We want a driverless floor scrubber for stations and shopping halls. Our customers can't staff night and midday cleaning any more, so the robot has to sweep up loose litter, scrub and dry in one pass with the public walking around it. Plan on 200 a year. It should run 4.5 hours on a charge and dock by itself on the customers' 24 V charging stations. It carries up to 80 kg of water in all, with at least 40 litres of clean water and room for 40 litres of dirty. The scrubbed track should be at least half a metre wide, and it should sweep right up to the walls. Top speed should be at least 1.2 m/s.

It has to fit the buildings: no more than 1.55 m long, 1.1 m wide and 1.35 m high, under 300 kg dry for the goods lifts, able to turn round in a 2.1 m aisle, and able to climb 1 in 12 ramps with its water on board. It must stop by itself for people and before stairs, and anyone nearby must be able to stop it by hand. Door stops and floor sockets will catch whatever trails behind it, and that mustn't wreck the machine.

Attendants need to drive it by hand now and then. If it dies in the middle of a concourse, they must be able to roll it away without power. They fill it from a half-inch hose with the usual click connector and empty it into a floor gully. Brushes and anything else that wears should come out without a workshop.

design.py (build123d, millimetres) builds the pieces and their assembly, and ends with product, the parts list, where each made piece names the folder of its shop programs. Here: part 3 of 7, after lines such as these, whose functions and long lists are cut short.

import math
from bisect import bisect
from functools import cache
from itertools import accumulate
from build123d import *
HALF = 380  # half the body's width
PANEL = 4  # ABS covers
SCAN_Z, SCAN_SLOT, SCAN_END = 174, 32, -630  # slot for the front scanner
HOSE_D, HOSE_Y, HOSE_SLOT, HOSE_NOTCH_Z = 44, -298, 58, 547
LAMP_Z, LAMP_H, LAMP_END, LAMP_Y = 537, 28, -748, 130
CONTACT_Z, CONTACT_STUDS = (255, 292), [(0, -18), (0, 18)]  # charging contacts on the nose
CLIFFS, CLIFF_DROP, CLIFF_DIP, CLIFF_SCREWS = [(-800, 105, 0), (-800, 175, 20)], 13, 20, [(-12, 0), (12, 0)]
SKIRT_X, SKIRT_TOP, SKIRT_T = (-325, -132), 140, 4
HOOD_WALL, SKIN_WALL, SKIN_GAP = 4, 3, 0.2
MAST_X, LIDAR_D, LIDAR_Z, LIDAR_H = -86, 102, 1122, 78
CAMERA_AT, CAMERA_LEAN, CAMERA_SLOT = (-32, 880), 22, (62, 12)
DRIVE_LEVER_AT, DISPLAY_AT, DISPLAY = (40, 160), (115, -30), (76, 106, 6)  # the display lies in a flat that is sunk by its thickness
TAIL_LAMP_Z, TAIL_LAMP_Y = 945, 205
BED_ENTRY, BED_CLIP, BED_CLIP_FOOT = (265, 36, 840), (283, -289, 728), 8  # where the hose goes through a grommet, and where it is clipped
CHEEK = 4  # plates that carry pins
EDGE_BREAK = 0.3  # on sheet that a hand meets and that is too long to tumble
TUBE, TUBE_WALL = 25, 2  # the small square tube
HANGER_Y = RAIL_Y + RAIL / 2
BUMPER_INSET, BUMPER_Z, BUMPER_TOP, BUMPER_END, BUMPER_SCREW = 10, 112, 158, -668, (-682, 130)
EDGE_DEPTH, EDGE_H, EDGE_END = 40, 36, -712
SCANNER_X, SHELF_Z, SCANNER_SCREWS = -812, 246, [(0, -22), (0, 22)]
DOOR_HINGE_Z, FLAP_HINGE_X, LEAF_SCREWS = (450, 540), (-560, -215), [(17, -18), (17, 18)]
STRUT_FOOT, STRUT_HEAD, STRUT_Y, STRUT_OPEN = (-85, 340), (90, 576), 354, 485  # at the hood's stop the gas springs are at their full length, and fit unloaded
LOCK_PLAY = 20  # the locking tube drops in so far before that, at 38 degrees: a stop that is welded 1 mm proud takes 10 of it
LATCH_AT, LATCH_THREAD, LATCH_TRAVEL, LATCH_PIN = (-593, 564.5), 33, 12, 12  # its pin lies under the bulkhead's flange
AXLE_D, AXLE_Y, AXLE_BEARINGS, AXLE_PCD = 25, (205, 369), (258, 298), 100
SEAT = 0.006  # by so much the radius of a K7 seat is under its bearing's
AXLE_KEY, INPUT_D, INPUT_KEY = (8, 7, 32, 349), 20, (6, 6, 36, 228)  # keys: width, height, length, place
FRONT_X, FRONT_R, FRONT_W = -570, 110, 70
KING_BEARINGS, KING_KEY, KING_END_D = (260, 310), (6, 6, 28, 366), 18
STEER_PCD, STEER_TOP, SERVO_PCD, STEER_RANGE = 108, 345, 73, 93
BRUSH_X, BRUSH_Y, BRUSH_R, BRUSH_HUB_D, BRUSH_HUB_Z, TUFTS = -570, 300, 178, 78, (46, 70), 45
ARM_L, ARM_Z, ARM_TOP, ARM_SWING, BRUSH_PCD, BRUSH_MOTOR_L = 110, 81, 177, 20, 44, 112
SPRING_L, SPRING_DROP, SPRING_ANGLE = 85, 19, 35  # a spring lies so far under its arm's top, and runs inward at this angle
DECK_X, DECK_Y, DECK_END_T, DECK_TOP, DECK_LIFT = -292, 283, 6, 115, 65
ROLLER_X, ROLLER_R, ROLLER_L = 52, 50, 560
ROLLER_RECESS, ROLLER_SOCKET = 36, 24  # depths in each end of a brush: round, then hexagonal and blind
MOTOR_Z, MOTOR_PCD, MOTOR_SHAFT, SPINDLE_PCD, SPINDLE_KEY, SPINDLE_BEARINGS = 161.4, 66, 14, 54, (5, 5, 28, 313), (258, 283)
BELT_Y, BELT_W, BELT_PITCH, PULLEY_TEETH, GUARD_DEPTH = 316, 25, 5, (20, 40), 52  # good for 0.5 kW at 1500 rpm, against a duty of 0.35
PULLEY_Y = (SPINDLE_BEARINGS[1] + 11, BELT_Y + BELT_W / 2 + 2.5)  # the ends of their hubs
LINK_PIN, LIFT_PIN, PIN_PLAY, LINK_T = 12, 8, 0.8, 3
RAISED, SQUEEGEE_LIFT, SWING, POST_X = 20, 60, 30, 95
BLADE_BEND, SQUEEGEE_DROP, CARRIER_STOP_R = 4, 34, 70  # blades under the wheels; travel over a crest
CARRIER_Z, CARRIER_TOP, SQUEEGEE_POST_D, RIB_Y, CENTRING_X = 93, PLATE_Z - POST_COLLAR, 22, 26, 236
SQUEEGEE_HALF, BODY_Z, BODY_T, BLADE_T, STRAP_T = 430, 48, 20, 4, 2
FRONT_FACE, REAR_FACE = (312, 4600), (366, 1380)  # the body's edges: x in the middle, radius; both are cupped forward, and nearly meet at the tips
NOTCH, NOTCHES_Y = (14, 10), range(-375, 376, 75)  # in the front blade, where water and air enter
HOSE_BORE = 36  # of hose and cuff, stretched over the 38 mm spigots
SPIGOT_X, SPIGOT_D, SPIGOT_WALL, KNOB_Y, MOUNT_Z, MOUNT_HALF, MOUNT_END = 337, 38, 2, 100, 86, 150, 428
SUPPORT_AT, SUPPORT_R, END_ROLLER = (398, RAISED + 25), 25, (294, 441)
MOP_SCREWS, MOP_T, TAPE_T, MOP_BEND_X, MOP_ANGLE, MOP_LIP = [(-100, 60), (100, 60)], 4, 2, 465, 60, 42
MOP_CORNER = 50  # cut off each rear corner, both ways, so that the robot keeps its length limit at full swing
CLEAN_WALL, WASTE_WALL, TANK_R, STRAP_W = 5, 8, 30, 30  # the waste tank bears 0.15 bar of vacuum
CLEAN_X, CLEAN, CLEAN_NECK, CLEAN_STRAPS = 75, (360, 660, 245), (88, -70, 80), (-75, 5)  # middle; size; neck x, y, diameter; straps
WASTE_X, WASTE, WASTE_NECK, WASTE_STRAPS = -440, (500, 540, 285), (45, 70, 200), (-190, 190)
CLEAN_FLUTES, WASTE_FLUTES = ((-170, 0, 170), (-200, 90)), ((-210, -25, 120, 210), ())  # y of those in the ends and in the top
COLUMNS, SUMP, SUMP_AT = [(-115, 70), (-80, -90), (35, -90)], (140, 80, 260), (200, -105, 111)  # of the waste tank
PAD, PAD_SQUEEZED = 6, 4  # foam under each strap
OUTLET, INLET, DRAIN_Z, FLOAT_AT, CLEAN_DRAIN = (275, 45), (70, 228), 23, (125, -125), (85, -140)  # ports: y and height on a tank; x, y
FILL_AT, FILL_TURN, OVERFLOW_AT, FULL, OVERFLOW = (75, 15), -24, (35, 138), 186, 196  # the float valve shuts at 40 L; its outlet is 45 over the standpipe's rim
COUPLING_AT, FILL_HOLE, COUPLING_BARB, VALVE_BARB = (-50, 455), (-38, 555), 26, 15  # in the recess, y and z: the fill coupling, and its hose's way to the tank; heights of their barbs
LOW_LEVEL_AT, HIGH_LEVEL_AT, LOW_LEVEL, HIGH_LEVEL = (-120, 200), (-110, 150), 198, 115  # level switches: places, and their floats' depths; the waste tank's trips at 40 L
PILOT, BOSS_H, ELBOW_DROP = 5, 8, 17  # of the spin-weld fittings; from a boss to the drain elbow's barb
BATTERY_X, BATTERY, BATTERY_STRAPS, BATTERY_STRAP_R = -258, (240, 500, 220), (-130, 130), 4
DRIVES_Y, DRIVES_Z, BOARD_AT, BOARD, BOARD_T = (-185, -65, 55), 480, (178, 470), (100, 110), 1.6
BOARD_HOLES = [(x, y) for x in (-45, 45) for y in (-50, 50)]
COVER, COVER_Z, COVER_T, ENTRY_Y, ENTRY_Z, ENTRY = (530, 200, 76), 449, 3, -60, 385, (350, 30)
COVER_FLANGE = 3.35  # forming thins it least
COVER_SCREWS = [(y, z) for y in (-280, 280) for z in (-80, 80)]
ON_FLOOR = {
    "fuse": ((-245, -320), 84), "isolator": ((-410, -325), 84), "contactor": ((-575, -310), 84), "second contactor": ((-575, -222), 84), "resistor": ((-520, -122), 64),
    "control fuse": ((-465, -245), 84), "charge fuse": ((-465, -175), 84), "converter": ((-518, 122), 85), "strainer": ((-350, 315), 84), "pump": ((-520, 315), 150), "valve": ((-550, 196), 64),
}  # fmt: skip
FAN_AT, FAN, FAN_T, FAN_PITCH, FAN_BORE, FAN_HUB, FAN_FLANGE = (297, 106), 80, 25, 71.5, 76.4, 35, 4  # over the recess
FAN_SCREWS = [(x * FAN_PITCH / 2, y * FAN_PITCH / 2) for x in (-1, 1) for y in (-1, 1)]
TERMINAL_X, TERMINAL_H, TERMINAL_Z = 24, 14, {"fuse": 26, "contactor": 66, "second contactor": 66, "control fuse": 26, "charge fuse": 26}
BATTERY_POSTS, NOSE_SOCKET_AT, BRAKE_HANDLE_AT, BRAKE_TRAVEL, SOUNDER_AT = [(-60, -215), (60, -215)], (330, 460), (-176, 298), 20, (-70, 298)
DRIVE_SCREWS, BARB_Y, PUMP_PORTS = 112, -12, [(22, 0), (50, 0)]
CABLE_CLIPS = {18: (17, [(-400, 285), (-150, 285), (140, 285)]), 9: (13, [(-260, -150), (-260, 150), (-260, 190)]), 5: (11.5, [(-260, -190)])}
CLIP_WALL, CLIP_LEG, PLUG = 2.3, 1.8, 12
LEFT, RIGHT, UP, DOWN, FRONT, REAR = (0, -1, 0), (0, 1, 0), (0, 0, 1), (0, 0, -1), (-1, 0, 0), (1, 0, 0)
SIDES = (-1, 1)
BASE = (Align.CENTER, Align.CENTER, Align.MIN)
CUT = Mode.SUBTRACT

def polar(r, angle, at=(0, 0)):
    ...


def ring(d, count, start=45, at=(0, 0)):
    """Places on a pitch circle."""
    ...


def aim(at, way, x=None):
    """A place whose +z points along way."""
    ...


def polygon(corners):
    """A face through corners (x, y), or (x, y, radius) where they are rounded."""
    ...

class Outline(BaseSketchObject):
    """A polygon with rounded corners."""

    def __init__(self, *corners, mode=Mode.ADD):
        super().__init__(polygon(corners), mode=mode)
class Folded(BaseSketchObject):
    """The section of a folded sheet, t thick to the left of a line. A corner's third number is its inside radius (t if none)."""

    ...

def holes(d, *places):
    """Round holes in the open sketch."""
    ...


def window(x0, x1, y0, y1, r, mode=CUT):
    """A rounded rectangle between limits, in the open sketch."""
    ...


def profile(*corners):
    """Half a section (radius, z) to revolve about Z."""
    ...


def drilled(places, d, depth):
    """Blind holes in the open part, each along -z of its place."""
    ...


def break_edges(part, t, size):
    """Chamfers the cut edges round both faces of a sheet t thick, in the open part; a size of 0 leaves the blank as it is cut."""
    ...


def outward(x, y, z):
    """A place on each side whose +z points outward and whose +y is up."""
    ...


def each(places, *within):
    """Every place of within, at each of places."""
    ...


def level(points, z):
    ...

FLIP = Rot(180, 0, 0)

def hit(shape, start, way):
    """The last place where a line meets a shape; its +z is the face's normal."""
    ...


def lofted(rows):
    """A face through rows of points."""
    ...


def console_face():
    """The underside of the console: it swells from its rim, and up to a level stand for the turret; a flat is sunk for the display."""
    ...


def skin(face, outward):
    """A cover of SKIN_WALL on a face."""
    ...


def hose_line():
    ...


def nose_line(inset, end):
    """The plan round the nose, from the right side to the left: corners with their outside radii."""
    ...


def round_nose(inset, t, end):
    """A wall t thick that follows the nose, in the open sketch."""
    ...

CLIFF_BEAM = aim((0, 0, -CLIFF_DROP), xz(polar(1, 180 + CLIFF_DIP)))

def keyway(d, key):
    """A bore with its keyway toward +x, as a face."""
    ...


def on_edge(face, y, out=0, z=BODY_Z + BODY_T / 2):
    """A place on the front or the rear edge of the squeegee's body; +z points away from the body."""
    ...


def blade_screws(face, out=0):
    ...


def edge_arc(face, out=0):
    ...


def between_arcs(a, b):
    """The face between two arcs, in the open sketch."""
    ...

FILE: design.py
def edge_strip(face, out, t, z0, z1, notches=(), edge=0):
    """A blade or a strap along an edge of the body."""
    with BuildPart() as strip:
        with BuildSketch(Plane.XY.offset(z0)):
            between_arcs(edge_arc(face, out), edge_arc(face, out + t))
        extrude(amount=z1 - z0)
        break_edges(strip, t, edge)
        drilled(blade_screws(face, out + t + 1), 5.5, t + 2)
        for y in notches:
            with Locations(on_edge(face, y, 0, z0)):
                Box(2 * NOTCH[1], NOTCH[0], 20, mode=CUT)
    return strip.part


def make_front_blade():
    return edge_strip(FRONT_FACE, 0, BLADE_T, RAISED - BLADE_BEND, BODY_Z + BODY_T, NOTCHES_Y)


def make_rear_blade():
    return edge_strip(REAR_FACE, 0, BLADE_T, RAISED - BLADE_BEND, BODY_Z + BODY_T)


def make_front_strap(edge=EDGE_BREAK):
    return edge_strip(FRONT_FACE, BLADE_T, STRAP_T, BODY_Z - 2, BODY_Z + BODY_T, edge=edge)


def make_rear_strap(edge=EDGE_BREAK):
    return edge_strip(REAR_FACE, BLADE_T, STRAP_T, BODY_Z - 2, BODY_Z + BODY_T, edge=edge)


def make_spigot():
    """Takes a 38 mm cuff."""
    with BuildPart() as spigot:
        with BuildSketch():
            Circle(SPIGOT_D / 2)
            Circle(SPIGOT_D / 2 - SPIGOT_WALL, mode=CUT)
        extrude(amount=85)
    return spigot.part


def make_mop_holder(edge=EDGE_BREAK):
    with BuildPart() as holder:
        with BuildSketch(Plane.XZ):
            Folded(STRAP_T, (MOUNT_END, 74), (MOUNT_END, RAISED + MOP_T + TAPE_T), (MOUNT_END + 25, RAISED + MOP_T + TAPE_T))
        extrude(amount=SQUEEGEE_HALF, both=True)
        fillet(holder.edges().filter_by(Axis.X).group_by(Axis.Z)[-1], 12)
        fillet(holder.edges().filter_by(Axis.Z).group_by(Axis.X)[-1], 12)
        break_edges(holder, STRAP_T, edge)
        with BuildSketch(Plane.YZ.offset(MOUNT_END)):  # the slots set the mop's pressure
            with Locations(*MOP_SCREWS):
                SlotCenterToCenter(6, 5.5, rotation=90)
        extrude(amount=STRAP_T, mode=CUT)
    return holder.part


def make_mop():
    """A drying pad whose scalloped rear edge turns up, and whose rear corners are cut off."""
    tip = polar(MOP_LIP, MOP_ANGLE, (MOP_BEND_X, RAISED))
    with BuildPart() as mop:
        with BuildSketch(Plane.XZ):
            Folded(MOP_T, (MOUNT_END - 8, RAISED), (MOP_BEND_X, RAISED, 20), tip)
        extrude(amount=SQUEEGEE_HALF + 20, both=True)
        with BuildSketch():
            for side in SIDES:
                Outline(*((tip[0] + x, side * (SQUEEGEE_HALF + 20 + y)) for x, y in ((10, -MOP_CORNER - 10), (10, 10), (-MOP_CORNER - 10, 10))))
        extrude(amount=100, mode=CUT)
        with BuildSketch(Plane((tip[0], 0, tip[1]), RIGHT, (polar(1, MOP_ANGLE - 90)[0], 0, polar(1, MOP_ANGLE - 90)[1]))):
            with Locations((0, 45)), GridLocations(75, 1, 12, 1):
                Circle(53)
        extrude(amount=10, both=True, mode=CUT)
    return mop.part


# ---------------------------------------------------------------- tanks, straps and the electrics' cover
def tank_form(size, neck, flutes, inset):
    """A tank filled solid, inset from its skin; flutes stiffen its walls."""
    (w, d, h), (x, y, across), (in_ends, in_top) = size, neck, flutes
    with BuildPart() as form:
        with Locations((0, 0, h / 2)):
            Box(w - 2 * inset, d - 2 * inset, h - 2 * inset)
        fillet(form.edges(), TANK_R - inset)
        with Locations(*((side * (w / 2 + 14), at, h / 2) for side in SIDES for at in in_ends), *((0, side * (d / 2 + 14), h / 2) for side in SIDES)):
            Cylinder(24 + inset, h + 20, mode=CUT)
        for at in in_top:
            with Locations(aim((0, at, h + 14), REAR)):
                Cylinder(24 + inset, w + 20, mode=CUT)
        r, top = across / 2 - inset, h - inset
        collar = profile((0, top - 9), (r + 18, top - 9), (r + 18, top), (r, top, 6 + inset), (r, top + 30, 10 - inset), (0, top + 30))
        revolve(Pos(x, y) * collar, Axis((x, y, 0), UP))
    return form.part


def clean_form(inset):
    return tank_form(CLEAN, CLEAN_NECK, CLEAN_FLUTES, inset)


def waste_form(inset):
    """A sump puts the drain's sill under the floor; three hollow columns tie top and bottom together against the vacuum."""
    h = WASTE[2]
    with BuildPart() as sump:
        with Locations(SUMP_AT):
            Box(*(side - 2 * inset for side in SUMP))
        fillet(sump.edges(), 12 - inset)
    with BuildPart() as form:
        add(tank_form(WASTE, WASTE_NECK, WASTE_FLUTES, inset))
        add(sump.part)
        fillet(form.edges(Select.NEW), 4 + inset)
        half = [(0, -9), (50, -9), (50, inset), (35 + inset, inset, 12 - inset)]
        for x, y in COLUMNS:
            revolve(Pos(x, y) * profile(*half, (28 + inset, h / 2), *((r, h - z, *rest) for r, z, *rest in half[::-1])), Axis((x, y, 0), UP), mode=CUT)
    return form.part


def tank(form, size, neck, wall, ports):
    with BuildPart() as part:
        add(form(0))
        add(form(wall), mode=CUT)
        drilled([Pos(*neck[:2], size[2] + 31)], neck[2] - 30, 12)
        for at, d in ports:
            drilled([at], d, wall + 1)
    return part.part


CLEAN_PORTS = [(aim((-CLEAN[0] / 2, *OUTLET), FRONT), 20), (Pos(*LOW_LEVEL_AT, CLEAN[2]), 32), (Pos(*CLEAN_DRAIN) * FLIP, 32), (Pos(*FILL_AT, CLEAN[2]), 56), (Pos(*OVERFLOW_AT) * FLIP, 56)]
WASTE_PORTS = [(aim((WASTE[0] / 2, *INLET), REAR), 40), (aim((SUMP_AT[0] + SUMP[0] / 2, SUMP_AT[1], DRAIN_Z), REAR), 40), (Pos(*FLOAT_AT, WASTE[2]), 72), (Pos(*HIGH_LEVEL_AT, WASTE[2]), 32)]


def make_clean_tank():
    return tank(clean_form, CLEAN, CLEAN_NECK, CLEAN_WALL, CLEAN_PORTS)


def make_waste_tank():
    return tank(waste_form, WASTE, WASTE_NECK, WASTE_WALL, WASTE_PORTS)


def hold_down(span, high, r, foot, hole):
    """A strap over a tank or the battery, with a screw hole in each foot; a squeezed foam pad under it takes up the tolerances."""
    y, high = span / 2, high + PAD_SQUEEZED
    with BuildPart() as strap:
        with BuildSketch(Plane.YZ):
            Folded(STRAP_T, (-y - foot - 8, 0), (-y, 0), (-y, high, r), (y, high, r), (y, 0), (y + foot + 8, 0))
        extrude(amount=STRAP_W / 2, both=True)
        drilled([Pos(0, side * (y + foot), STRAP_T) for side in SIDES], hole, STRAP_T)
    return strap.part


def make_clean_strap():
    return hold_down(CLEAN[1], CLEAN[2], TANK_R, 19, 7)


def make_waste_strap():
    return hold_down(WASTE[1], WASTE[2] + TUBE, TANK_R, 19, 6)


def make_battery_strap():
    return hold_down(BATTERY[0], BATTERY[2] + SKIRT_T, BATTERY_STRAP_R, 17, 7)


def pad(length):
    with BuildPart() as part:
        Box(STRAP_W, length, PAD, align=BASE)
    return part.part


def make_battery_mat():
    with BuildPart() as mat:
        with BuildSketch():
            RectangleRounded(BATTERY[0] - 4, BATTERY[1], 10)
        extrude(amount=SKIRT_T)
    return mat.part


def cover_form(grow):
    """The electrics' cover filled solid down to a slab, grown from its inside."""
    w, d, h = COVER
    with BuildPart() as form:
        with BuildSketch(Plane.XY.offset(grow)):
            RectangleRounded(w - 20 + 1.8 * grow, d - 10 + 1.8 * grow, 25 + 0.9 * grow)
        extrude(amount=h, taper=5)
        fillet(form.edges().group_by(Axis.Z)[-1], 10 + grow)
        with Locations((0, 0, grow)):
            Box(w + 110, d + 100, 10 + grow, align=(Align.CENTER, Align.CENTER, Align.MAX))
        fillet([e for e in form.edges() if abs(e.center().Z - grow) < 0.01 and abs(e.center().X) < w / 2 and abs(e.center().Y) < d / 2], 9 - grow)
    return form.part


def make_electrics_cover():
    with BuildPart() as cover:
        add(cover_form(COVER_T))
        Box(COVER[0] + 54, COVER[1] + 24, COVER_FLANGE, align=BASE)
        add(cover_form(0), mode=CUT)
        Box(COVER[0] + 54, COVER[1] + 24, 100, align=BASE, mode=Mode.INTERSECT)
        with Locations(*COVER_SCREWS):
            Hole(3)
    return cover.part


def make_controller_board():
    with BuildPart() as board:
        with BuildSketch():
            RectangleRounded(*BOARD, 3)
            holes(3.2, *BOARD_HOLES)
        extrude(amount=BOARD_T)
    return board.part


# ---------------------------------------------------------------- standard parts
def turned(*corners):
    with BuildPart() as part:
        revolve(profile(*corners), Axis.Z)
    return part.part


def sleeve(bore, outside, length, z=0):
    return turned((bore / 2, z), (outside / 2, z), (outside / 2, z + length), (bore / 2, z + length))


def stack(*steps):
    """Coaxial cylinders (diameter, from, to), added to the open part."""
    for d, z0, z1 in steps:
        with Locations((0, 0, z0)):
            Cylinder(d / 2, z1 - z0, align=BASE)


def block(w, d, z0, z1, r, at=(0, 0), mode=Mode.ADD):
    """A block with rounded upright edges, in the open part."""
    extrude(Pos(*at, z0) * polygon([(x * w / 2, y * d / 2, r) for x, y in ((1, 1), (-1, 1), (-1, -1), (1, -1))]), amount=z1 - z0, mode=mode)


def plugs(*places, d=12):
    """A keyed plug in its socket at each place, in the open part."""
    with Locations(*(at * Pos(0, 0, -4) for at in places)):
        Cylinder(d / 2, PLUG + 4, align=BASE)


def necks(*places):
    """The rubber neck through which a heavy lead leaves a covered stud, in the open part."""
    plugs(*places, d=15)


def hexagon(flats, z0, z1, mode=Mode.ADD):
    extrude(Pos(0, 0, z0) * polygon(ring(flats / math.cos(math.pi / 6), 6, 0)), amount=z1 - z0, mode=mode)


def shank(d, length):
    return [(0, -length), (d / 2 - 0.4, -length), (d / 2, 0.4 - length), (d / 2, 0)]


def cap_screw(d, length):
    """ISO 4762."""
    head, key = {3: (5.5, 2.5), 4: (7, 3), 5: (8.5, 4), 6: (10, 5), 8: (13, 6)}[d]
    with BuildPart() as screw:
        revolve(profile(*shank(d, length), (head / 2, 0), (head / 2, 0.9 * d), (head / 2 - 0.1 * d, d), (0, d)), Axis.Z)
        hexagon(key, 0.45 * d, d, CUT)
    return screw.part


def button_screw(d, length):
    """ISO 7380."""
    head, key = {4: (7.6, 2.5), 5: (9.5, 3), 6: (10.5, 4), 10: (17.5, 6)}[d]
    with BuildPart() as screw:
        revolve(profile(*shank(d, length), (head / 2, 0), (head / 2, 0.08 * d), (0.45 * head, 0.22 * d), (0.38 * d, 0.55 * d), (0, 0.55 * d)), Axis.Z)
        hexagon(key, 0.2 * d, d, CUT)
    return screw.part


def make_hinge_screw():
    """ISO 10642 M3 x 6."""
    with BuildPart() as screw:
        revolve(profile(*shank(3, 6)[:3], (1.5, -1.85), (3.35, 0), (0, 0)), Axis.Z)
        hexagon(2, -1.2, 0, CUT)
    return screw.part


def make_axle_bolt():
    """ISO 7379: a ground 20 h8 shoulder carries bearings and fork; it ends 1 mm short, so that the nut clamps the stack."""
    with BuildPart() as bolt:
        revolve(profile(*shank(16, 122)[:3], (8, -100), (9.7, -100), (9.99, -99.7), (9.99, 0), (15, 0), (15, 13), (14, 14), (0, 14)), Axis.Z)
        hexagon(10, 6, 14, CUT)
    return bolt.part


def make_axle_nut():
    with BuildPart() as nut:
        hexagon(24, 0, 11)
        stack((22, 11, 16))
        Hole(8)
    return nut.part


def lock_nut(d):
    """ISO 7040."""
    flats, body, high = {4: (7, 3.2, 5), 5: (8, 4.7, 6.2), 6: (10, 5.2, 7), 8: (13, 6.8, 9.2), 12: (18, 10.8, 14.4), 20: (30, 18, 24)}[d]
    with BuildPart() as nut:
        hexagon(flats, 0, body)
        stack((0.9 * flats, body, high))
        Hole(d / 2)
    return nut.part


def shoulder_screw(length):
    """ISO 7379: 8 mm shoulder, M6 thread."""
    with BuildPart() as screw:
        stack((13, 0, 5.5), (7.97, -length, 0), (6, -length - 11, -length))
        hexagon(4, 2, 6, CUT)
    return screw.part


def set_screw(d, length):
    """ISO 4026."""
    return turned((0, -length), (d / 2, -length), (d / 2, 0), (0, 0))


def clinch_stud(d, length):
    """Its flush head is pressed into the sheet."""
    return turned((0, 0), (d / 2, 0), (d / 2, length - 0.5), (d / 2 - 0.5, length), (0, length))


def make_rivet_nut():
    """Without the collar that setting raises behind the wall."""
    return turned((2.5, -12), (3.1, -12), (3.5, -11.6), (3.5, 0), (5, 0), (5, 1), (2.8, 1), (2.8, -6.5), (2.5, -6.5))


def make_latch_body():
    with BuildPart() as body:
        stack((20, -LATCH_THREAD, 0))
        hexagon(22, 0, 10)
        Hole(LATCH_PIN / 2 + 0.03)
    return body.part


def make_latch_pin():
    r, tip = LATCH_PIN / 2, -LATCH_THREAD - LATCH_TRAVEL
    return turned((0, tip), (r - 1, tip), (r, tip + 1), (r, 10.3), (10, 10.3), (10, 22), (16.5, 29, 3), (16.5, 36, 3), (10, 42.3), (0, 42.3))


def p_clip(d):
    """A rubber-lined steel band round a bundle that runs along y; band and liner are drawn as one."""
    reach, r = CABLE_CLIPS[d][0], d / 2 + CLIP_WALL
    with BuildPart() as clip:
        with Locations(aim((0, 0, r), RIGHT)):
            Cylinder(r, 14.4)
        block(reach + 8, 12, 0, CLIP_LEG, 1, (reach / 2 + 2, 0))
        with Locations(aim((0, 0, r), RIGHT)):
            Cylinder(d / 2, 20, mode=CUT)
        drilled([Pos(reach, 0, CLIP_LEG)], 5.3, CLIP_LEG)
    return clip.part


def hose_clip(d, band=8):
    """A worm-drive band; the hose that it clamps on the barb is listed with the cables."""
    with BuildPart() as clip:
        add(sleeve(d, d + 1.4, band, -band / 2))
        block(7, band + 4, -band / 2 - 0.5, band / 2 + 0.5, 2, (d / 2 + 3.7, 0))
    return clip.part


def make_centre_cap_ring():
    with BuildPart() as seal:
        Torus((51 + 2.5) / 2, 2.5 / 2)
    return seal.part


def make_thumb_screw():
    with BuildPart() as screw:
        stack((12, 0, 6), (22, 6, 12), (6, -10, 0))
    return screw.part


def make_bonding_stud():
    return turned(*shank(5, 14), (15, 0), (15, 2), (0, 2))


CLIPS = {8: (7, 14, 0.9), 12: (10, 20, 1.2), 16: (12, 23, 1.3), 22: (21, 25.5, 1.2)}  # by shaft: groove, outside, thickness; DIN 6799, the last DIN 471


def e_clip(d):
    groove, outside, t = CLIPS[d]
    with BuildPart() as clip:
        with BuildSketch():
            Circle(outside / 2)
            Circle(groove / 2, mode=CUT)
            Outline((0, -0.42 * groove), (outside, -0.42 * groove), (outside, 0.42 * groove), (0, 0.42 * groove), mode=CUT)
        extrude(amount=t)
    return clip.part


def make_shaft_circlip():
    groove, outside, t = CLIPS[SQUEEGEE_POST_D]
    with BuildPart() as clip:
        add(sleeve(groove, outside, t))
        block(4, 11.6, 0, t, 1, (groove / 2 + 2.2, 0))
        Box(outside, 3.6, 9, align=(Align.MIN, Align.CENTER, Align.CENTER), mode=CUT)
        drilled(level([(groove / 2 + 2, side * 3.8) for side in SIDES], t), 2, t)
    return clip.part


def clevis_pin(d, grip):
    (groove, _, t), r, seat = CLIPS[d], d / 2 - 0.03, -grip - PIN_PLAY
    return turned((0, seat - t - 3), (r - 0.8, seat - t - 3), (r, seat - t - 2), (r, seat - t - 0.05), (groove / 2, seat - t - 0.05), (groove / 2, seat), (r, seat), (r, 0), (r + 3, 0), (r + 3, 3), (0, 3))


def clips_on(pins, grip):
    return each(pins, Pos(0, 0, -grip - PIN_PLAY) * FLIP)


def neck_pin(length):
    """DIN 1469 grooved pin, with a neck for a spring's loop."""
    return turned((0, -4), (3, -4), (3, -1), (2.3, -1), (2.3, 1), (3, 1), (3, length - 4), (0, length - 4))


def make_circlip():
    with BuildPart() as clip:
        add(sleeve(46.5, 55, 2))
        Box(40, 9, 9, align=(Align.MIN, Align.CENTER, Align.CENTER), mode=CUT)
    return clip.part


def parallel_key(key):
    with BuildPart() as part:
        with BuildSketch():
            SlotOverall(key[2], key[0])
        extrude(amount=key[1])
    return part.part


def flanged_bush(d, length, wall=1):
    return turned((d / 2 + 0.02, -length), (d / 2 + wall, -length), (d / 2 + wall, 0), (d / 2 + 4, 0), (d / 2 + 4, 1), (d / 2 + 0.02, 1))


BEARINGS = {6202: (15, 21.4, 35, 11), 6204: (20, 28.6, 47, 14), 6205: (25, 33.6, 52, 15)}  # bore, race, outside, width


def inner_ring(size):
    bore, race, _, width = BEARINGS[size]
    return sleeve(bore, race, width)


def outer_ring(size):
    _, race, outside, width = BEARINGS[size]
    return sleeve(race + 0.1, outside, width)


def make_taper_cup():
    return turned((20, 0), (26, 0), (26, 13), (23.2, 13))


def make_taper_cone():
    return turned((12.5, 1.25), (20.25, 1.25), (23.15, 13), (18, 16.25), (12.5, 16.25))


def shaft_seal(bore, outside):
    r, rim = bore / 2, outside / 2
    return turned((r, 1), (r + 1.5, 1), (r + 1.5, 5.5), (rim - 1.5, 5.5), (rim - 1.5, 0), (rim, 0), (rim, 7), (r, 7))


def make_spring():
    """An extension spring with a loop round a pin at each end."""
    with BuildPart() as spring:
        with Locations(aim((7.5, 0, 0), REAR)):
            Cylinder(5, SPRING_L - 15, align=BASE)
            Cylinder(3.6, SPRING_L - 15, align=BASE, mode=CUT)
        for x, way in ((1.3, 1), (SPRING_L - 1.3, -1)):
            with BuildSketch(Plane.XY.offset(-0.7)):
                with Locations((x, 0)):
                    Circle(5)
                    with Locations((way * 5.5, 0)):
                        Rectangle(3, 9)
                    Circle(3.6, mode=CUT)
            extrude(amount=1.4)
    return spring.part


def grommet(hole, wall):
    r = hole / 2
    return turned((r - 3, -2), (r + 4, -2), (r + 4, 0), (r, 0), (r, wall), (r + 4, wall), (r + 4, wall + 2), (r - 3, wall + 2))


def make_standoff():
    with BuildPart() as standoff:
        hexagon(5.5, 0, 10)
        stack((3, -5, 0))
        drilled([Pos(0, 0, 10)], 3, 7)
    return standoff.part


# ---------------------------------------------------------------- bought drives
TRACTION_PLUG, BRAKE_LEVER = aim((0, 40, HANGER_Y - 140), RIGHT), (0, 62, HANGER_Y - 197)


def make_traction_motor():
    """Gearbox, motor, brake and encoder in line; the brake's release lever is drawn as part of the case."""
    face = HANGER_Y
    with BuildPart() as motor:
        block(90, 90, face - 12, face, 8)
        block(80, 80, face - 170, face - 80, 14)
        stack((52, face, face + 4), (88, face - 80, face - 12), (76, face - 212, face - 170), (52, face - 232, face - 212))
        block(12, 30, BRAKE_LEVER[2] - 6, BRAKE_LEVER[2] + 6, 3, (0, BRAKE_LEVER[1] - 15))
        plugs(TRACTION_PLUG)
        drilled([Pos(0, 0, face + 4)], 34.2, 54.2)
        drilled(level(ring(AXLE_PCD, 4), face), 8, 12)
    return motor.part


def hollow_output(d, key, outside, z0, z1, floor):
    with BuildPart() as output:
        stack((outside, z0, z1))
        extrude(Pos(0, 0, floor[0]) * keyway(d, key), amount=floor[1] - floor[0], mode=CUT)
    return output.part


def make_traction_output():
    return hollow_output(INPUT_D, INPUT_KEY, 34, HANGER_Y - 50, HANGER_Y + 3, (AXLE_Y[0], HANGER_Y + 3))


SERVO_PLUG = aim((*polar(21, 240), STEER_TOP + 210), (*polar(1, 240), 0))

def make_steering_servo():
    """From below: last stage with the encoder, tooth clutch, first stages, motor. The clutch opens when the drive bus is dead."""
    z = STEER_TOP
    with BuildPart() as servo:
        stack((52, z - 4, z), (86, z, z + 8), (60, z + 8, z + 52), (62, z + 52, z + 85), (60, z + 85, z + 125), (44, z + 200, z + 220))
        block(60, 60, z + 125, z + 200, 10)
        plugs(SERVO_PLUG)
        drilled([Pos(0, 0, z + 46.2)], 30.2, 51)
        drilled(level(ring(SERVO_PCD, 4, 0), z + 8), 5.5, 8)
    return servo.part


def make_steering_output():
    return hollow_output(KING_END_D, KING_KEY, 30, STEER_TOP - 3, STEER_TOP + 46, (STEER_TOP - 3, KING_KEY[3] + 19))


def make_front_wheel():
    w, r = FRONT_W / 2, FRONT_R
    half = [(20, w - 14), (23.5 - SEAT, w - 14), (23.5 - SEAT, w), (34, w), (38, 8), (84, 8), (88, w), (r, w, 12)]
    return turned(*half, *((a, -b, *c) for a, b, *c in half[::-1]))


BRUSH_PLUG = aim((-27, 0, ARM_Z + BRUSH_MOTOR_L - 12), FRONT)


def make_brush_motor():
    face = ARM_Z + CHEEK
    with BuildPart() as motor:
        stack((24, ARM_Z + 0.5, face), (60, face, face + 58), (54, face + 58, face + BRUSH_MOTOR_L))
        plugs(BRUSH_PLUG)
        drilled([Pos(0, 0, face + 15.2)], 16.1, 20)
        drilled([at * FLIP for at in level(ring(BRUSH_PCD, 4), face)], 4, 10)
    return motor.part


def flatted(d, z0, z1, mode=Mode.ADD):
    """A shaft end with a flat toward +x, or its hole, in the open part."""
    with BuildSketch(Plane.XY.offset(z0), mode=Mode.PRIVATE) as end:
        Circle(d / 2)
        with Locations((-1, 0)):
            Rectangle(d, d + 1, mode=Mode.INTERSECT)
    extrude(end.sketch, amount=z1 - z0, mode=mode)


def make_brush_shaft():
    with BuildPart() as shaft:
        stack((16, BRUSH_HUB_Z[1], ARM_Z + CHEEK + 15))
        flatted(12, BRUSH_HUB_Z[0] + 0.5, BRUSH_HUB_Z[1])
        drilled([Pos(0, 0, BRUSH_HUB_Z[0] + 0.5) * FLIP], 5, 14)
    return shaft.part


def make_brush_hub():
    z0, z1 = BRUSH_HUB_Z
    with BuildPart() as hub:
        revolve(profile((0, z0), (28, z0), (BRUSH_HUB_D / 2, z0 + 12), (BRUSH_HUB_D / 2, z1, 7), (0, z1)), Axis.Z)
        flatted(12.1, z0, z1, CUT)
    return hub.part


def make_bristles():
    z0 = BRUSH_HUB_Z[0]
    with BuildPart() as bristles:
        revolve(profile((28, z0), (BRUSH_R - 32, 0), (BRUSH_R, 0), (BRUSH_HUB_D / 2, z0 + 12)), Axis.Z)
        with BuildSketch():
            with PolarLocations(0, TUFTS):
                Outline((44, -0.5), (BRUSH_R + 2, -2.5), (BRUSH_R + 2, 2.5), (44, 0.5))
        extrude(amount=z0 + 14, mode=CUT)
    return bristles.part


def make_roller():
    end = ROLLER_L / 2
    with BuildPart() as roller:
        with BuildSketch():
            Circle(ROLLER_R)
            with PolarLocations(0, 16, 90 / 8):
                Outline((32, -2), (ROLLER_R + 1, -4), (ROLLER_R + 1, 4), (32, 2), mode=CUT)
        extrude(amount=end, both=True)
        drilled([Pos(0, 0, end), Pos(0, 0, -end) * FLIP], 50.2, ROLLER_RECESS)
        for side in SIDES:
            hexagon(24.2, *sorted((side * end, side * (end - ROLLER_RECESS - ROLLER_SOCKET))), CUT)
    return roller.part


ROLLER_PLUG = aim((0, 30, DECK_Y - 160), RIGHT)


def make_roller_motor():
    with BuildPart() as motor:
        block(76, 76, DECK_Y - 10, DECK_Y, 14)
        stack((30, DECK_Y, DECK_Y + 3), (78, DECK_Y - 150, DECK_Y - 10), (60, DECK_Y - 170, DECK_Y - 150))
        plugs(ROLLER_PLUG)
        drilled([Pos(0, 0, DECK_Y + 3)], MOTOR_SHAFT + 0.1, 23.2)
        drilled(level(ring(MOTOR_PCD, 4), DECK_Y), 5, 10)
    return motor.part


def make_roller_motor_shaft():
    with BuildPart() as shaft:
        stack((MOTOR_SHAFT, DECK_Y - 20, PULLEY_Y[0]))
        flatted(MOTOR_SHAFT, PULLEY_Y[0], BELT_Y + BELT_W / 2)
    return shaft.part


def pitch_radius(teeth):
    return teeth * BELT_PITCH / (2 * math.pi)


TEETH_Y = (BELT_Y - BELT_W / 2 - 1, BELT_Y + BELT_W / 2 + 1)


def pulley(teeth, hub):
    """HTD 5M."""
    r = pitch_radius(teeth) - 0.57
    with BuildPart() as part:
        with BuildSketch(Plane.XY.offset(TEETH_Y[0])):
            Circle(r)
            holes(3.1, *ring(2 * r - 1.2, teeth))
        extrude(amount=BELT_W + 2)
        stack((hub, PULLEY_Y[0], TEETH_Y[0]), (hub, TEETH_Y[1], PULLEY_Y[1]))
    return part.part


PULLEY_HUB = 24
PULLEY_SCREW = aim((PULLEY_HUB / 2, 0, PULLEY_Y[0] + 3.5), REAR)  # bears on the shaft's flat


def make_motor_pulley():
    with BuildPart() as part:
        add(pulley(PULLEY_TEETH[0], PULLEY_HUB))
        stack((36, TEETH_Y[0] - 1.5, TEETH_Y[0]), (36, TEETH_Y[1], PULLEY_Y[1]))  # flanges
        flatted(MOTOR_SHAFT, *PULLEY_Y, CUT)
        drilled([PULLEY_SCREW], 4, 7)
    return part.part


def make_roller_pulley():
    foot = PULLEY_Y[0]
    with BuildPart() as part:
        add(pulley(PULLEY_TEETH[1], 36))
        revolve(profile((10.5, foot), (18, foot), (18, foot + 1), (10.5, foot + 1)), Axis.Z, mode=CUT)  # clears the outer ring
        extrude(keyway(15, SPINDLE_KEY), amount=2 * HALF, mode=CUT)
    return part.part


def make_belt():
    """Drawn without its teeth."""
    small, big = (pitch_radius(n) for n in PULLEY_TEETH)
    apart = MOTOR_Z - ROLLER_R
    lean = math.degrees(math.asin((big - small) / apart))

    def loop(out):
        a, b = polar(big + out, lean), polar(small + out, lean, (0, apart))
        edges = [Edge.make_line(a, b), Edge.make_three_point_arc(b, (0, apart + small + out), (-b[0], b[1])), Edge.make_line((-b[0], b[1]), (-a[0], a[1])), Edge.make_three_point_arc((-a[0], a[1]), (0, -big - out), a)]
        return Wire(edges)

    with BuildPart() as belt:
        extrude(Pos(0, 0, BELT_Y) * Face(loop(1.17), [loop(-0.57)]), amount=BELT_W / 2, both=True)
    return belt.part


DECK_ACTUATOR, SQUEEGEE_ACTUATOR = (235, 33, 38), (135, 26, 30)  # pin to pin when drawn in, where the end switch stops them short of the frame; tube; motor


def eye(x, width, r, bore):
    """A pin's eye along y, in the open part."""
    with Locations(aim((x, 0, 0), RIGHT)):
        Cylinder(r, width)
        Cylinder(bore / 2, width + 9, mode=CUT)


def rod(d, x0, x1, z=0, mode=Mode.ADD):
    with Locations(aim((x0, 0, z), REAR)):
        Cylinder(d / 2, x1 - x0, align=BASE, mode=mode)


def actuator(size):
    short, tube, motor = size
    with BuildPart() as case:
        with Locations((27, 0, -motor / 2)):
            Box(30, motor + 2, 2 * motor + 4)
        fillet(case.edges().filter_by(Axis.X), motor / 2 - 3)
        rod(tube, 42, short - 22)
        rod(motor, 42, 100, -motor - 1)
        rod(14, 6, 12)
        eye(0, 16, 10, LIFT_PIN + 0.1)
        rod(16.1, 43, short, mode=CUT)
    return case.part


def actuator_rod(size, length):
    with BuildPart() as part:
        rod(16, length - size[0] + 45, length - 6)
        eye(length, 16, 9, LIFT_PIN + 0.1)
    return part.part


STRUT_SHUT, STRUT_BODY = math.dist(STRUT_FOOT, STRUT_HEAD), 262


def make_strut_tube():
    mouth = STRUT_SHUT - STRUT_BODY
    with BuildPart() as tube:
        rod(18, mouth, STRUT_SHUT - 20)
        rod(9, STRUT_SHUT - 20, STRUT_SHUT - 6)
        eye(STRUT_SHUT, 10, 8, 8.1)
        rod(8.1, mouth, mouth + 32, mode=CUT)
        rod(14.1, mouth + 32, STRUT_SHUT - 22, mode=CUT)
    return tube.part


def make_strut_rod():
    piston = STRUT_OPEN - 230
    with BuildPart() as part:
        rod(8, 6, piston)
        rod(14, piston, piston + 10)
        eye(0, 10, 8, 8.1)
    return part.part


def make_locking_sleeve():
    """Short of the full length it springs aside and butts against the cylinder, so that the hood stays open whatever its tank holds; drawn in line."""
    with BuildPart() as part:
        rod(24, 20, STRUT_OPEN - STRUT_BODY - LOCK_PLAY)
        rod(8, 20, 26, mode=CUT)
        rod(21, 26, STRUT_OPEN, mode=CUT)
    return part.part


# ---------------------------------------------------------------- bought fittings
def leaf(side, length, sink, t, knuckles):
    """Half of a cranked hinge whose axis is y: the leaf lies sink under it, toward side."""
    with BuildPart() as part:
        with BuildSketch(Plane.XZ):
            Outline((side * 0.3, -2.8), (side * 1.8, -2.8), (side * 1.8, -sink), (side * 27, -sink), (side * 27, -sink - t), (side * 0.3, -sink - t))
        extrude(amount=length / 2, both=True)
        for y0, y1 in knuckles:
            with BuildSketch(Plane.XZ.offset(-y0)):
                Circle(2.5)
                Outline((side * 0.3, 0), (side * 1.8, 0), (side * 1.8, -2.9), (side * 0.3, -2.9))
            extrude(amount=y0 - y1)
        with Locations(aim((0, 0, 0), RIGHT)):
            Cylinder(1.25 if side > 0 else 1.3, length, mode=Mode.ADD if side > 0 else CUT)
    return part.part


def make_fixed_leaf():
    with BuildPart() as part:
        add(leaf(1, 60, PANEL, 2, [(-30, -15.1), (15.1, 30)]))
        with Locations(*level(LEAF_SCREWS, -PANEL)):
            CounterSinkHole(1.6, 3.36, counter_sink_angle=90)
    return part.part


def make_moving_leaf():
    return leaf(-1, 60, PANEL, 1.5, [(-15, 15)])


def make_star_knob():
    with BuildPart() as knob:
        with BuildSketch(Plane.XY.offset(10)):
            Circle(26)
            holes(15, *ring(56, 6))
        extrude(amount=13)
        stack((20, 0, 10), (8, -45, 0))
    return knob.part


def make_small_wheel():
    return turned((4.03, 0), (SUPPORT_R, 0, 4), (SUPPORT_R, 19, 4), (4.03, 19))


def make_knob_spacer():
    """Two rings on a fine thread, which set the blades' bend at each side as they wear; drawn as one."""
    with BuildPart() as spacer:
        hexagon(27, 0, 9)
        stack((30, 9, MOUNT_Z - BODY_Z - BODY_T))
        Hole(4.5)
    return spacer.part


def make_mop_tape():
    with BuildPart() as tape:
        Box(20, 2 * SQUEEGEE_HALF - 24, TAPE_T, align=BASE)
    return tape.part


def make_bumper_edge():
    """A rubber switch edge with a flat tab at each end."""
    with BuildPart() as edge:
        with BuildSketch(Plane.XY.offset(BUMPER_Z)):
            round_nose(BUMPER_INSET - EDGE_DEPTH, EDGE_DEPTH, BUMPER_END)
        extrude(amount=EDGE_H)
        outer = [f for f in edge.faces().filter_by(Plane.XY)]
        fillet([e for f in outer for e in f.edges() if edge_is_outer(e)], EDGE_H / 2 - 2)
        with BuildSketch(Plane.XY):
            for side in SIDES:
                Outline((EDGE_END - 30, side * (HALF + 35)), (EDGE_END + 14, side * (HALF - BUMPER_INSET + 5)), (-600, side * (HALF - BUMPER_INSET + 5)), (-600, side * (HALF + 35)))
        extrude(amount=BUMPER_TOP, mode=CUT)
        drilled(outward(BUMPER_SCREW[0] + 4, HALF, BUMPER_SCREW[1]), 5.5, 20)
    return edge.part


def edge_is_outer(edge):
    return polygon(nose_line(BUMPER_INSET - EDGE_DEPTH + 9, 0)).distance_to(Vector(edge.position_at(0.5).X, edge.position_at(0.5).Y)) > 5


def make_front_lamp():
    """A flexible light strip round the left corner; turned over for the right one."""
    with BuildPart() as lamp:
        with BuildSketch():
            round_nose(-3, 3, BUMPER_END)
        extrude(amount=LAMP_H / 2, both=True)
        with BuildSketch(Plane.XZ):
            window(-900, LAMP_END, -LAMP_H / 2 - 0.1, LAMP_H / 2 + 0.1, 12, Mode.ADD)
        extrude(amount=2 * HALF, mode=Mode.INTERSECT)
        split(bisect_by=Plane.XZ.offset(LAMP_Y))
    return lamp.part


@cache
def make_tail_lamp():
    rows = [[(hit(console_face(), (0, TAIL_LAMP_Y * k / 6, TAIL_LAMP_Z + up), REAR) * Pos(0, 0, SKIN_WALL + 0.05)).position for k in range(-6, 7)] for up in (-12, -2, 8)]
    with BuildPart() as lamp:
        add(skin(lofted(rows), REAR))
    return lamp.part


def make_sonar():
    """Twin ultrasonic heads in a bezel, on an M14 stem."""
    with BuildPart() as sonar:
        with BuildSketch():
            SlotOverall(54, 28)
        extrude(amount=4)
        fillet(sonar.edges().group_by(Axis.Z)[-1], 1.5)
        stack((14, -16, 0))
        for x in (-12, 12):
            revolve(Pos(x, 0) * profile((7, 2), (9.5, 2), (9.5, 5), (7, 5)), Axis((x, 0, 0), UP), mode=CUT)
    return sonar.part


def make_side_camera():
    with BuildPart() as camera:
        block(*CAMERA_SLOT, 0, 5, 3)
        stack((13.9, -50, 0), (16, 0, 1))
    return camera.part


def make_camera_pod():
    with BuildPart() as pod:
        with BuildSketch():
            SlotOverall(56, 50, rotation=90)
        extrude(amount=15)
        fillet(pod.edges().group_by(Axis.Z)[-1], 12)
        stack((13.9, -25, 0))
        drilled([Pos(-13, 0, 3) * Rot(0, -49, 0) * Pos(0, 0, 13)], 14, 4)  # its window looks 25 degrees down, at the floor ahead
    return pod.part


def make_contact():
    with BuildPart() as contact:
        block(16, 60, 0, 5, 4)
        with Locations(*level(CONTACT_STUDS, -25)):
            Cylinder(3, 25, align=BASE)
    return contact.part


LUG_BARREL = Pos(14, 0, 12)


def make_contact_lug():
    """Clamped between nuts on both studs, so that it can't turn and no plastic lies under the contact's pressure."""
    span = math.dist(*CONTACT_STUDS)
    with BuildPart() as lug:
        block(12, span + 12, 0, 2, 5, (0, -span / 2))
        block(26, 12, 0, 2, 5, (7, 0))
        with Locations(LUG_BARREL * Pos(0, 0, -10)):
            Cylinder(4.5, 10 + PLUG, align=BASE)
        drilled(level([(0, 0), (0, -span)], 2), 6.4, 2)
    return lug.part


CLIFF_PLUG = aim((22, 0, -16), REAR)


def make_cliff_sensor():
    with BuildPart() as sensor:
        block(44, 24, -30, 0, 4)
        with Locations(CLIFF_BEAM):
            Cylinder(9, 36, align=BASE)
        plugs(CLIFF_PLUG)
        drilled(level(CLIFF_SCREWS, 0), 4, 9)
    return sensor.part


def panel_unit(*steps):
    """A control for a 22 mm hole, with its head's steps."""
    with BuildPart() as unit:
        stack((22, -40, 0), (29, 0, 4), *steps)
    return unit.part


def make_stop_button():
    with BuildPart() as button:
        add(panel_unit((20, 4, 12)))
        revolve(profile((0, 11), (12, 11), (19, 18), (19, 22, 2), (0, 24)), Axis.Z)
    return button.part


def make_key_switch():
    with BuildPart() as switch:
        add(panel_unit((18, 4, 8)))
        block(9, 18, 8, 27, 3)
    return switch.part


def make_drive_lever():
    """Pushed, it drives forward, and pulled, backward; let go, it springs to the middle and the robot brakes. Drawn as one piece."""
    with BuildPart() as lever:
        add(panel_unit((20, 4, 9)))
        block(8, 24, 9, 22, 3)
    return lever.part


def make_display():
    w, d, t = DISPLAY
    with BuildPart() as display:
        stack((22, -40, 0))
        block(w, d, 0, t, 6)
        block(w - 20, d - 10, t - 0.5, t, 1, mode=CUT)
    return display.part


def make_sounder():
    with BuildPart() as sounder:
        add(panel_unit((27, 4, 13)))
        drilled(level(ring(14, 6), 13), 3, 4)
    return sounder.part


def make_bed_clip():
    axis = HOSE_D / 2 + BED_CLIP_FOOT
    with BuildPart() as clip:
        block(16, 16, 0, BED_CLIP_FOOT, 2)
        rod(HOSE_D + 5, -8, 8, axis)
        rod(HOSE_D, -8, 8, axis, CUT)
        block(30, HOSE_D - 7, axis, axis + HOSE_D, 1, mode=CUT)
        with Locations((0, 0, BED_CLIP_FOOT + 1)):
            CounterBoreHole(2.25, 4.5, BED_CLIP_FOOT - 2)
    return clip.part


def make_wheel_encoder():
    with BuildPart() as encoder:
        add(panel_unit())
        drilled([Pos(0, 0, 4)], 10.1, 14.2)
    return encoder.part


def make_wheel_knob():
    return turned((0, -12), (3, -12), (3, 0), (6, 0), (6, 7), (14, 13, 4), (14, 26, 7), (0, 27))


def make_lidar_base():
    with BuildPart() as base:
        stack((LIDAR_D, 0, 14))
        drilled([at * FLIP for at in level(ring(72, 2, 90), 0)], 5, 10)
    return base.part


SCANNER_PLUGS = [aim((33, y, SHELF_Z - 30), REAR) for y in (-21, -7, 21, 7)]  # supply, safe outputs, Ethernet, choice of field


def make_scanner():
    with BuildPart() as scanner:
        block(66, 66, SCAN_Z + 16, SHELF_Z, 8)
        stack((62, SCAN_Z - 13, SCAN_Z + 16))
        plugs(*SCANNER_PLUGS)
        drilled(level(SCANNER_SCREWS, SHELF_Z), 4, 10)
    return scanner.part


@cache
def make_suction_hose():
    """Corrugated where it bends, with a smooth coupling halfway down."""
    path = hose_line()
    count = round(path.length / 5)
    smooth = lambda p: p.X < 150 or 712 < p.Z < 745
    stations = [(k, path.position_at(k / count), path.tangent_at(k / count)) for k in range(count + 1)]
    stations = [s for s in stations if s[1].X > 150 or s[0] % 8 == 0]
    rings = lambda radius: [Wire.make_circle(radius(k, p), Plane(p, Vector(0.6, 0.5, 0.62).cross(way), way)) for k, p, way in stations]
    outside, inside = rings(lambda k, p: HOSE_D / 2 - (0 if k % 2 or smooth(p) else 2)), rings(lambda k, p: HOSE_BORE / 2)
    walls = [face for wall in (outside, inside) for face in Shell.make_loft(wall, ruled=True).faces()]
    return Solid(Shell(walls + [Face(outside[k], [inside[k]]) for k in (0, -1)])).fix()


# ---------------------------------------------------------------- bought water and electric parts
def tank_fitting(hole, spigot):
    """Spun into a tank's wall."""
    r = hole / 2
    return turned((spigot / 2 - 2, -PILOT), (r - 0.1, -PILOT), (r - 0.1, 0), (r + 6, 0), (r + 6, 4), (spigot / 2, 4), (spigot / 2, 36), (spigot / 2 - 2, 36))


def tank_boss(thread):
    """Spun into a tank's wall; what is screwed into it comes out again."""
    r = thread / 2
    return turned((r, -PILOT), (r + 3.9, -PILOT), (r + 3.9, 0), (r + 10, 0), (r + 10, BOSS_H), (r, BOSS_H))


def screw_in(thread=24, flats=30, high=8):
    """The thread and the hexagon of a unit that goes into a tank's boss, in the open part."""
    stack((thread, -12, 0))
    hexagon(flats, 0, high)


LEVEL_PLUG = aim((-12, 0, 7), FRONT)


def level_switch(depth):
    with BuildPart() as switch:
        screw_in()
        stack((24, 8, 14), (8, -depth - 25, -12), (19, -depth - 15, 15 - depth))
        plugs(LEVEL_PLUG)
    return switch.part


def make_fill_coupling():
    """Takes a 1/2 inch garden hose's quick connector, and leads to the float valve."""
    with BuildPart() as coupling:
        stack((16, -12, 0))
        hexagon(24, 0, 8)
        revolve(profile((0, 8), (10, 8), (10, 46), (6.5, 46), (6.5, 49), (8.5, 49), (7.8, 55), (7.8, 64), (6.5, 66), (0, 66)), Axis.Z)
        rod(10, 0, 36, COUPLING_BARB)
        rod(7, 0, 36, COUPLING_BARB, CUT)
        drilled([Pos(0, 0, 66)], 9, 66 - COUPLING_BARB + 5)
    return coupling.part


def make_fill_valve():
    """Its float passes the boss's bore, and shuts the inlet as it rises; it pours from above the highest level. Drawn open and as one piece."""
    level_z = FULL - CLEAN[2] - BOSS_H
    with BuildPart() as valve:
        screw_in(48, 55, 6)
        stack((40, 6, VALVE_BARB + 9), (6, level_z - 26, -12), (40, level_z - 20, level_z + 20))
        rod(10, 0, 46, VALVE_BARB)
        rod(7, 12, 46, VALVE_BARB, CUT)
        drilled([Pos(12, 0, VALVE_BARB + 5)], 10, VALVE_BARB + 17)
    return valve.part


def make_overflow_pipe():
    """Stands in the tank's bottom, and passes a hose's 15 L/min at 12 over its rim, to the floor ahead of the squeegee."""
    with BuildPart() as pipe:
        screw_in(48, 55, 6)
        stack((40, -OVERFLOW - BOSS_H, 18))
        Hole(18)
    return pipe.part


def make_drain_elbow():
    with BuildPart() as elbow:
        screw_in()
        stack((22, 8, ELBOW_DROP + 10))
        rod(13, 0, 42, ELBOW_DROP)
        rod(10, 0, 42, ELBOW_DROP, CUT)
        drilled([Pos(0, 0, -12) * FLIP], 14, ELBOW_DROP + 18)
    return elbow.part


FLOAT_SPIGOT = aim((0, 0, 42), REAR)


def make_float_cage():
    """Pulls out of its grommet for rinsing; the screen over its slots and the head's lid are left out."""
    with BuildPart() as cage:
        outside = [(0, -120), (32, -120), (32, -16), (33, -14), (33, 0), (42, 0), (42, 66, 6), (0, 66)]
        revolve(profile(*outside), Axis.Z)
        with Locations(FLOAT_SPIGOT):
            Cylinder(SPIGOT_D / 2, 76, align=BASE)
            Cylinder(SPIGOT_D / 2 - SPIGOT_WALL, 76, align=BASE, mode=CUT)
        revolve(profile((0, -118), (30, -118), (30, -16), (17, -8), (17, 0), (30, 6), (40, 6), (40, 64, 4), (0, 64)), Axis.Z, mode=CUT)
        with PolarLocations(31, 10), Locations((0, 0, -68)):
            Box(8, 10, 84, mode=CUT)
    return cage.part


def tank_cap(neck, lift=0):
    """Its skirt is moulded under size, to grip the neck."""
    r = neck / 2 - (2.5 if neck > 100 else 1.5)
    return turned((r, -16), (r + 8, -16), (r + 8, lift + 5, 3), (0, lift + 5), (0, lift), (r, lift))


def make_basket():
    r = WASTE_NECK[2] / 2 - 15.3
    with BuildPart() as basket:
        revolve(profile((0, -150), (r, -150), (r, 0), (r + 8, 0), (r + 8, 1), (r - 1, 1), (r - 1, -149), (0, -149)), Axis.Z)
        with Locations((r, 0, -87)):  # the dirty water comes in here
            Box(40, 90, 60, mode=CUT)
        with GridLocations(22, 1, 6, 1), Locations((0, 0, -150)):
            Box(6, 110, 6, mode=CUT)
    return basket.part


BATTERY_PLUGS = [aim((-BATTERY[0] / 2, y, 165), FRONT) for y in (-195, -175, 170)]  # charging plus and minus, CAN


def make_battery():
    w, d, h = BATTERY
    with BuildPart() as battery:
        Box(w, d, h, align=BASE)
        fillet(battery.edges(), 6)
        with Locations(*level(BATTERY_POSTS, h)):
            Cylinder(11, 12, align=BASE)
        plugs(*BATTERY_PLUGS)
    return battery.part


def make_battery_boot():
    """Grips the post, and covers it and its lug; the cables leave toward +x."""
    with BuildPart() as boot:
        revolve(profile((0, 0), (17, 0), (17, 28, 5), (0, 28)), Axis.Z)
        rod(19, 0, 35, 11)
        rod(15, 0, 35, 11, CUT)
        drilled([FLIP], 21.6, 25)
    return boot.part


def foot(apart, width, hole):
    """The plate with two screw holes under a small unit, in the open part."""
    block(apart + 14, width, 0, 4, 5)
    drilled([Pos(side * apart / 2, 0, 4) for side in SIDES], hole, 4)


def boxed(apart, size, hole, fins=0, posts=(), steps=(), sockets=(), studs=()):
    """A small unit in a case, with cooling slots, terminal posts, round parts on top, plugs, or covered studs."""
    with BuildPart() as unit:
        foot(apart, min(size[1], 40), hole)
        block(size[0], size[1], 0, size[2], 4)
        if fins:
            with Locations((0, 0, size[2])), GridLocations(1, size[1] / (fins + 1), 1, fins):
                Box(size[0], 4, 16, mode=CUT)
        for x in posts:
            with Locations((x, 0, size[2])):
                Cylinder(5, TERMINAL_H, align=BASE)
        stack(*steps)
        if sockets:
            plugs(*sockets)
        if studs:
            necks(*studs)
    return unit.part


DRIVE_PLUGS = [aim((48, y, 20), REAR) for y in (42, 28, 14, -14, -28, -42)]
DRIVE_LINKS = [Pos(-26, y, 38) for y in (45, -45)]  # CAN: in, and on to the next drive
DRIVE_STUDS = [aim((40, y, 46), REAR) for y in (10, -10)]  # supply: plus and minus on M6 studs, under a cover
BUS_INPUTS, BUS_OUTPUTS = [Pos(x, 10, 40) for x in (-18, 18)], [aim((x, -35, 27), LEFT) for x in range(-40, 41, 16)]  # plus and minus: from the contactors and the battery; to each drive
ISOLATOR_STUDS, RESISTOR_PLUGS = [aim((side * 33, 18, 30), (side, 0, 0)) for side in SIDES], [Pos(side * 15, 0, 16) for side in SIDES]
RELAY_PLUGS = [Pos(x, y, 30) for x in (-26, -13, 0, 13, 26) for y in (-16, 0, 16)]
CONVERTER_PLUGS, FUSE_PLUGS = [Pos(x, 0, 30) for x in (20, 0, -20)], [Pos(0, y, TERMINAL_Z["control fuse"]) for y in (-14, 0, 14)]
COIL_PLUG, MIRROR_PLUG = (Pos(0, side * 14, TERMINAL_Z["contactor"]) for side in SIDES)
SOCKET_PLUGS = [aim((0, side * 20, 15), (0, side, 0)) for side in SIDES]
COMPUTER_PLUGS = [aim((74, y, 30), REAR) for y in (-40, 16, 30, 44)] + [aim((-74, y, 38), FRONT) for y in (-35, 35)] + [aim((74, -12, 30), REAR)]


def make_drive():
    with BuildPart() as drive:
        add(boxed(DRIVE_SCREWS, (96, 104, 38), 4.5, fins=5, sockets=DRIVE_PLUGS + DRIVE_LINKS))
        block(34, 44, 28, 56, 4, (23, 0))
        necks(*DRIVE_STUDS)
    return drive.part


def make_isolator():
    """Its leads leave low at the ends, so that the wing knob stands alone on top; the knob is drawn as part of the case."""
    with BuildPart() as isolator:
        add(boxed(ON_FLOOR["isolator"][1], (66, 66, 50), 5.5, steps=[(56, 50, 55)], studs=ISOLATOR_STUDS))
        block(52, 12, 55, 78, 5)
    return isolator.part


def make_fan_frame():
    with BuildPart() as frame:
        block(FAN, FAN, 0, FAN_FLANGE, 3.5)
        block(FAN, FAN, FAN_T - FAN_FLANGE, FAN_T, 3.5)
        stack((FAN - 0.4, 0, FAN_T))
        Hole(FAN_BORE / 2)
        stack((FAN_HUB, 0, 3))
        with PolarLocations((FAN_BORE + FAN_HUB) / 4, 4):  # the motor's struts
            Box((FAN_BORE - FAN_HUB) / 2 + 2, 4, 3, align=BASE)
        drilled(level(FAN_SCREWS, FAN_T), 4.3, FAN_T)
    return frame.part


def make_fan_rotor():
    """Flat blades."""
    tip, low, high = FAN_BORE / 2 - 1, 3.4, FAN_T - 0.5
    with BuildPart() as rotor:
        with PolarLocations((FAN_HUB / 2 + tip) / 2 - 1, 7), Locations(Pos(0, 0, (low + high) / 2) * Rot(55, 0, 0)):
            Box(tip - FAN_HUB / 2 + 4, 20, 1.2)
        Cylinder(tip, FAN_T, align=BASE, mode=Mode.INTERSECT)
        stack((FAN_HUB, low, high))
    return rotor.part


def posted(name, width, **more):
    """A fuse or a switch with two terminal posts."""
    return boxed(ON_FLOOR[name][1], (66, width, TERMINAL_Z[name]), 5.5, posts=(-TERMINAL_X, TERMINAL_X), **more)


def make_shell_plug():
    with BuildPart() as plug:
        block(60, 40, 28, 72, 6)
    return plug.part


def make_nose_socket():
    return turned((0, -15), (8, -15), (8, 0), (10, 0), (10, 4), (6, 4), (6, -5), (0, -5))


def make_nose_plug():
    return turned((0, -8.5), (6, -8.5), (6, 0), (10, 0), (10, 38), (6, 46.5), (0, 46.5))


def thin_nut(d, flats, high):
    with BuildPart() as nut:
        hexagon(flats, 0, high)
        Hole(d / 2)
    return nut.part


def make_brake_handle_body():
    with BuildPart() as body:
        stack((16, -42, 0))
        hexagon(22, 0, 6)
        drilled([Pos(0, 0, 6)], 8.06, 42)
    return body.part


def make_brake_handle():
    """Pulled and turned, it holds both brakes off, so that the robot can be pushed; the levers' switches then bar the drive."""
    return turned((0, -34), (4, -34), (4, 6.3), (7, 6.3), (7, 20), (15, 26, 3), (15, 34, 3), (0, 36))


def ported(apart, size, steps, port_z):
    """A strainer or valve with a 10 mm hose barb at each end."""
    with BuildPart() as unit:
        add(boxed(apart, size, 5.5, steps=steps))
        with Locations(aim((0, BARB_Y, port_z), REAR)):
            Cylinder(5, size[0] + 44)
            Cylinder(3, size[0] + 44, mode=CUT)
    return unit.part
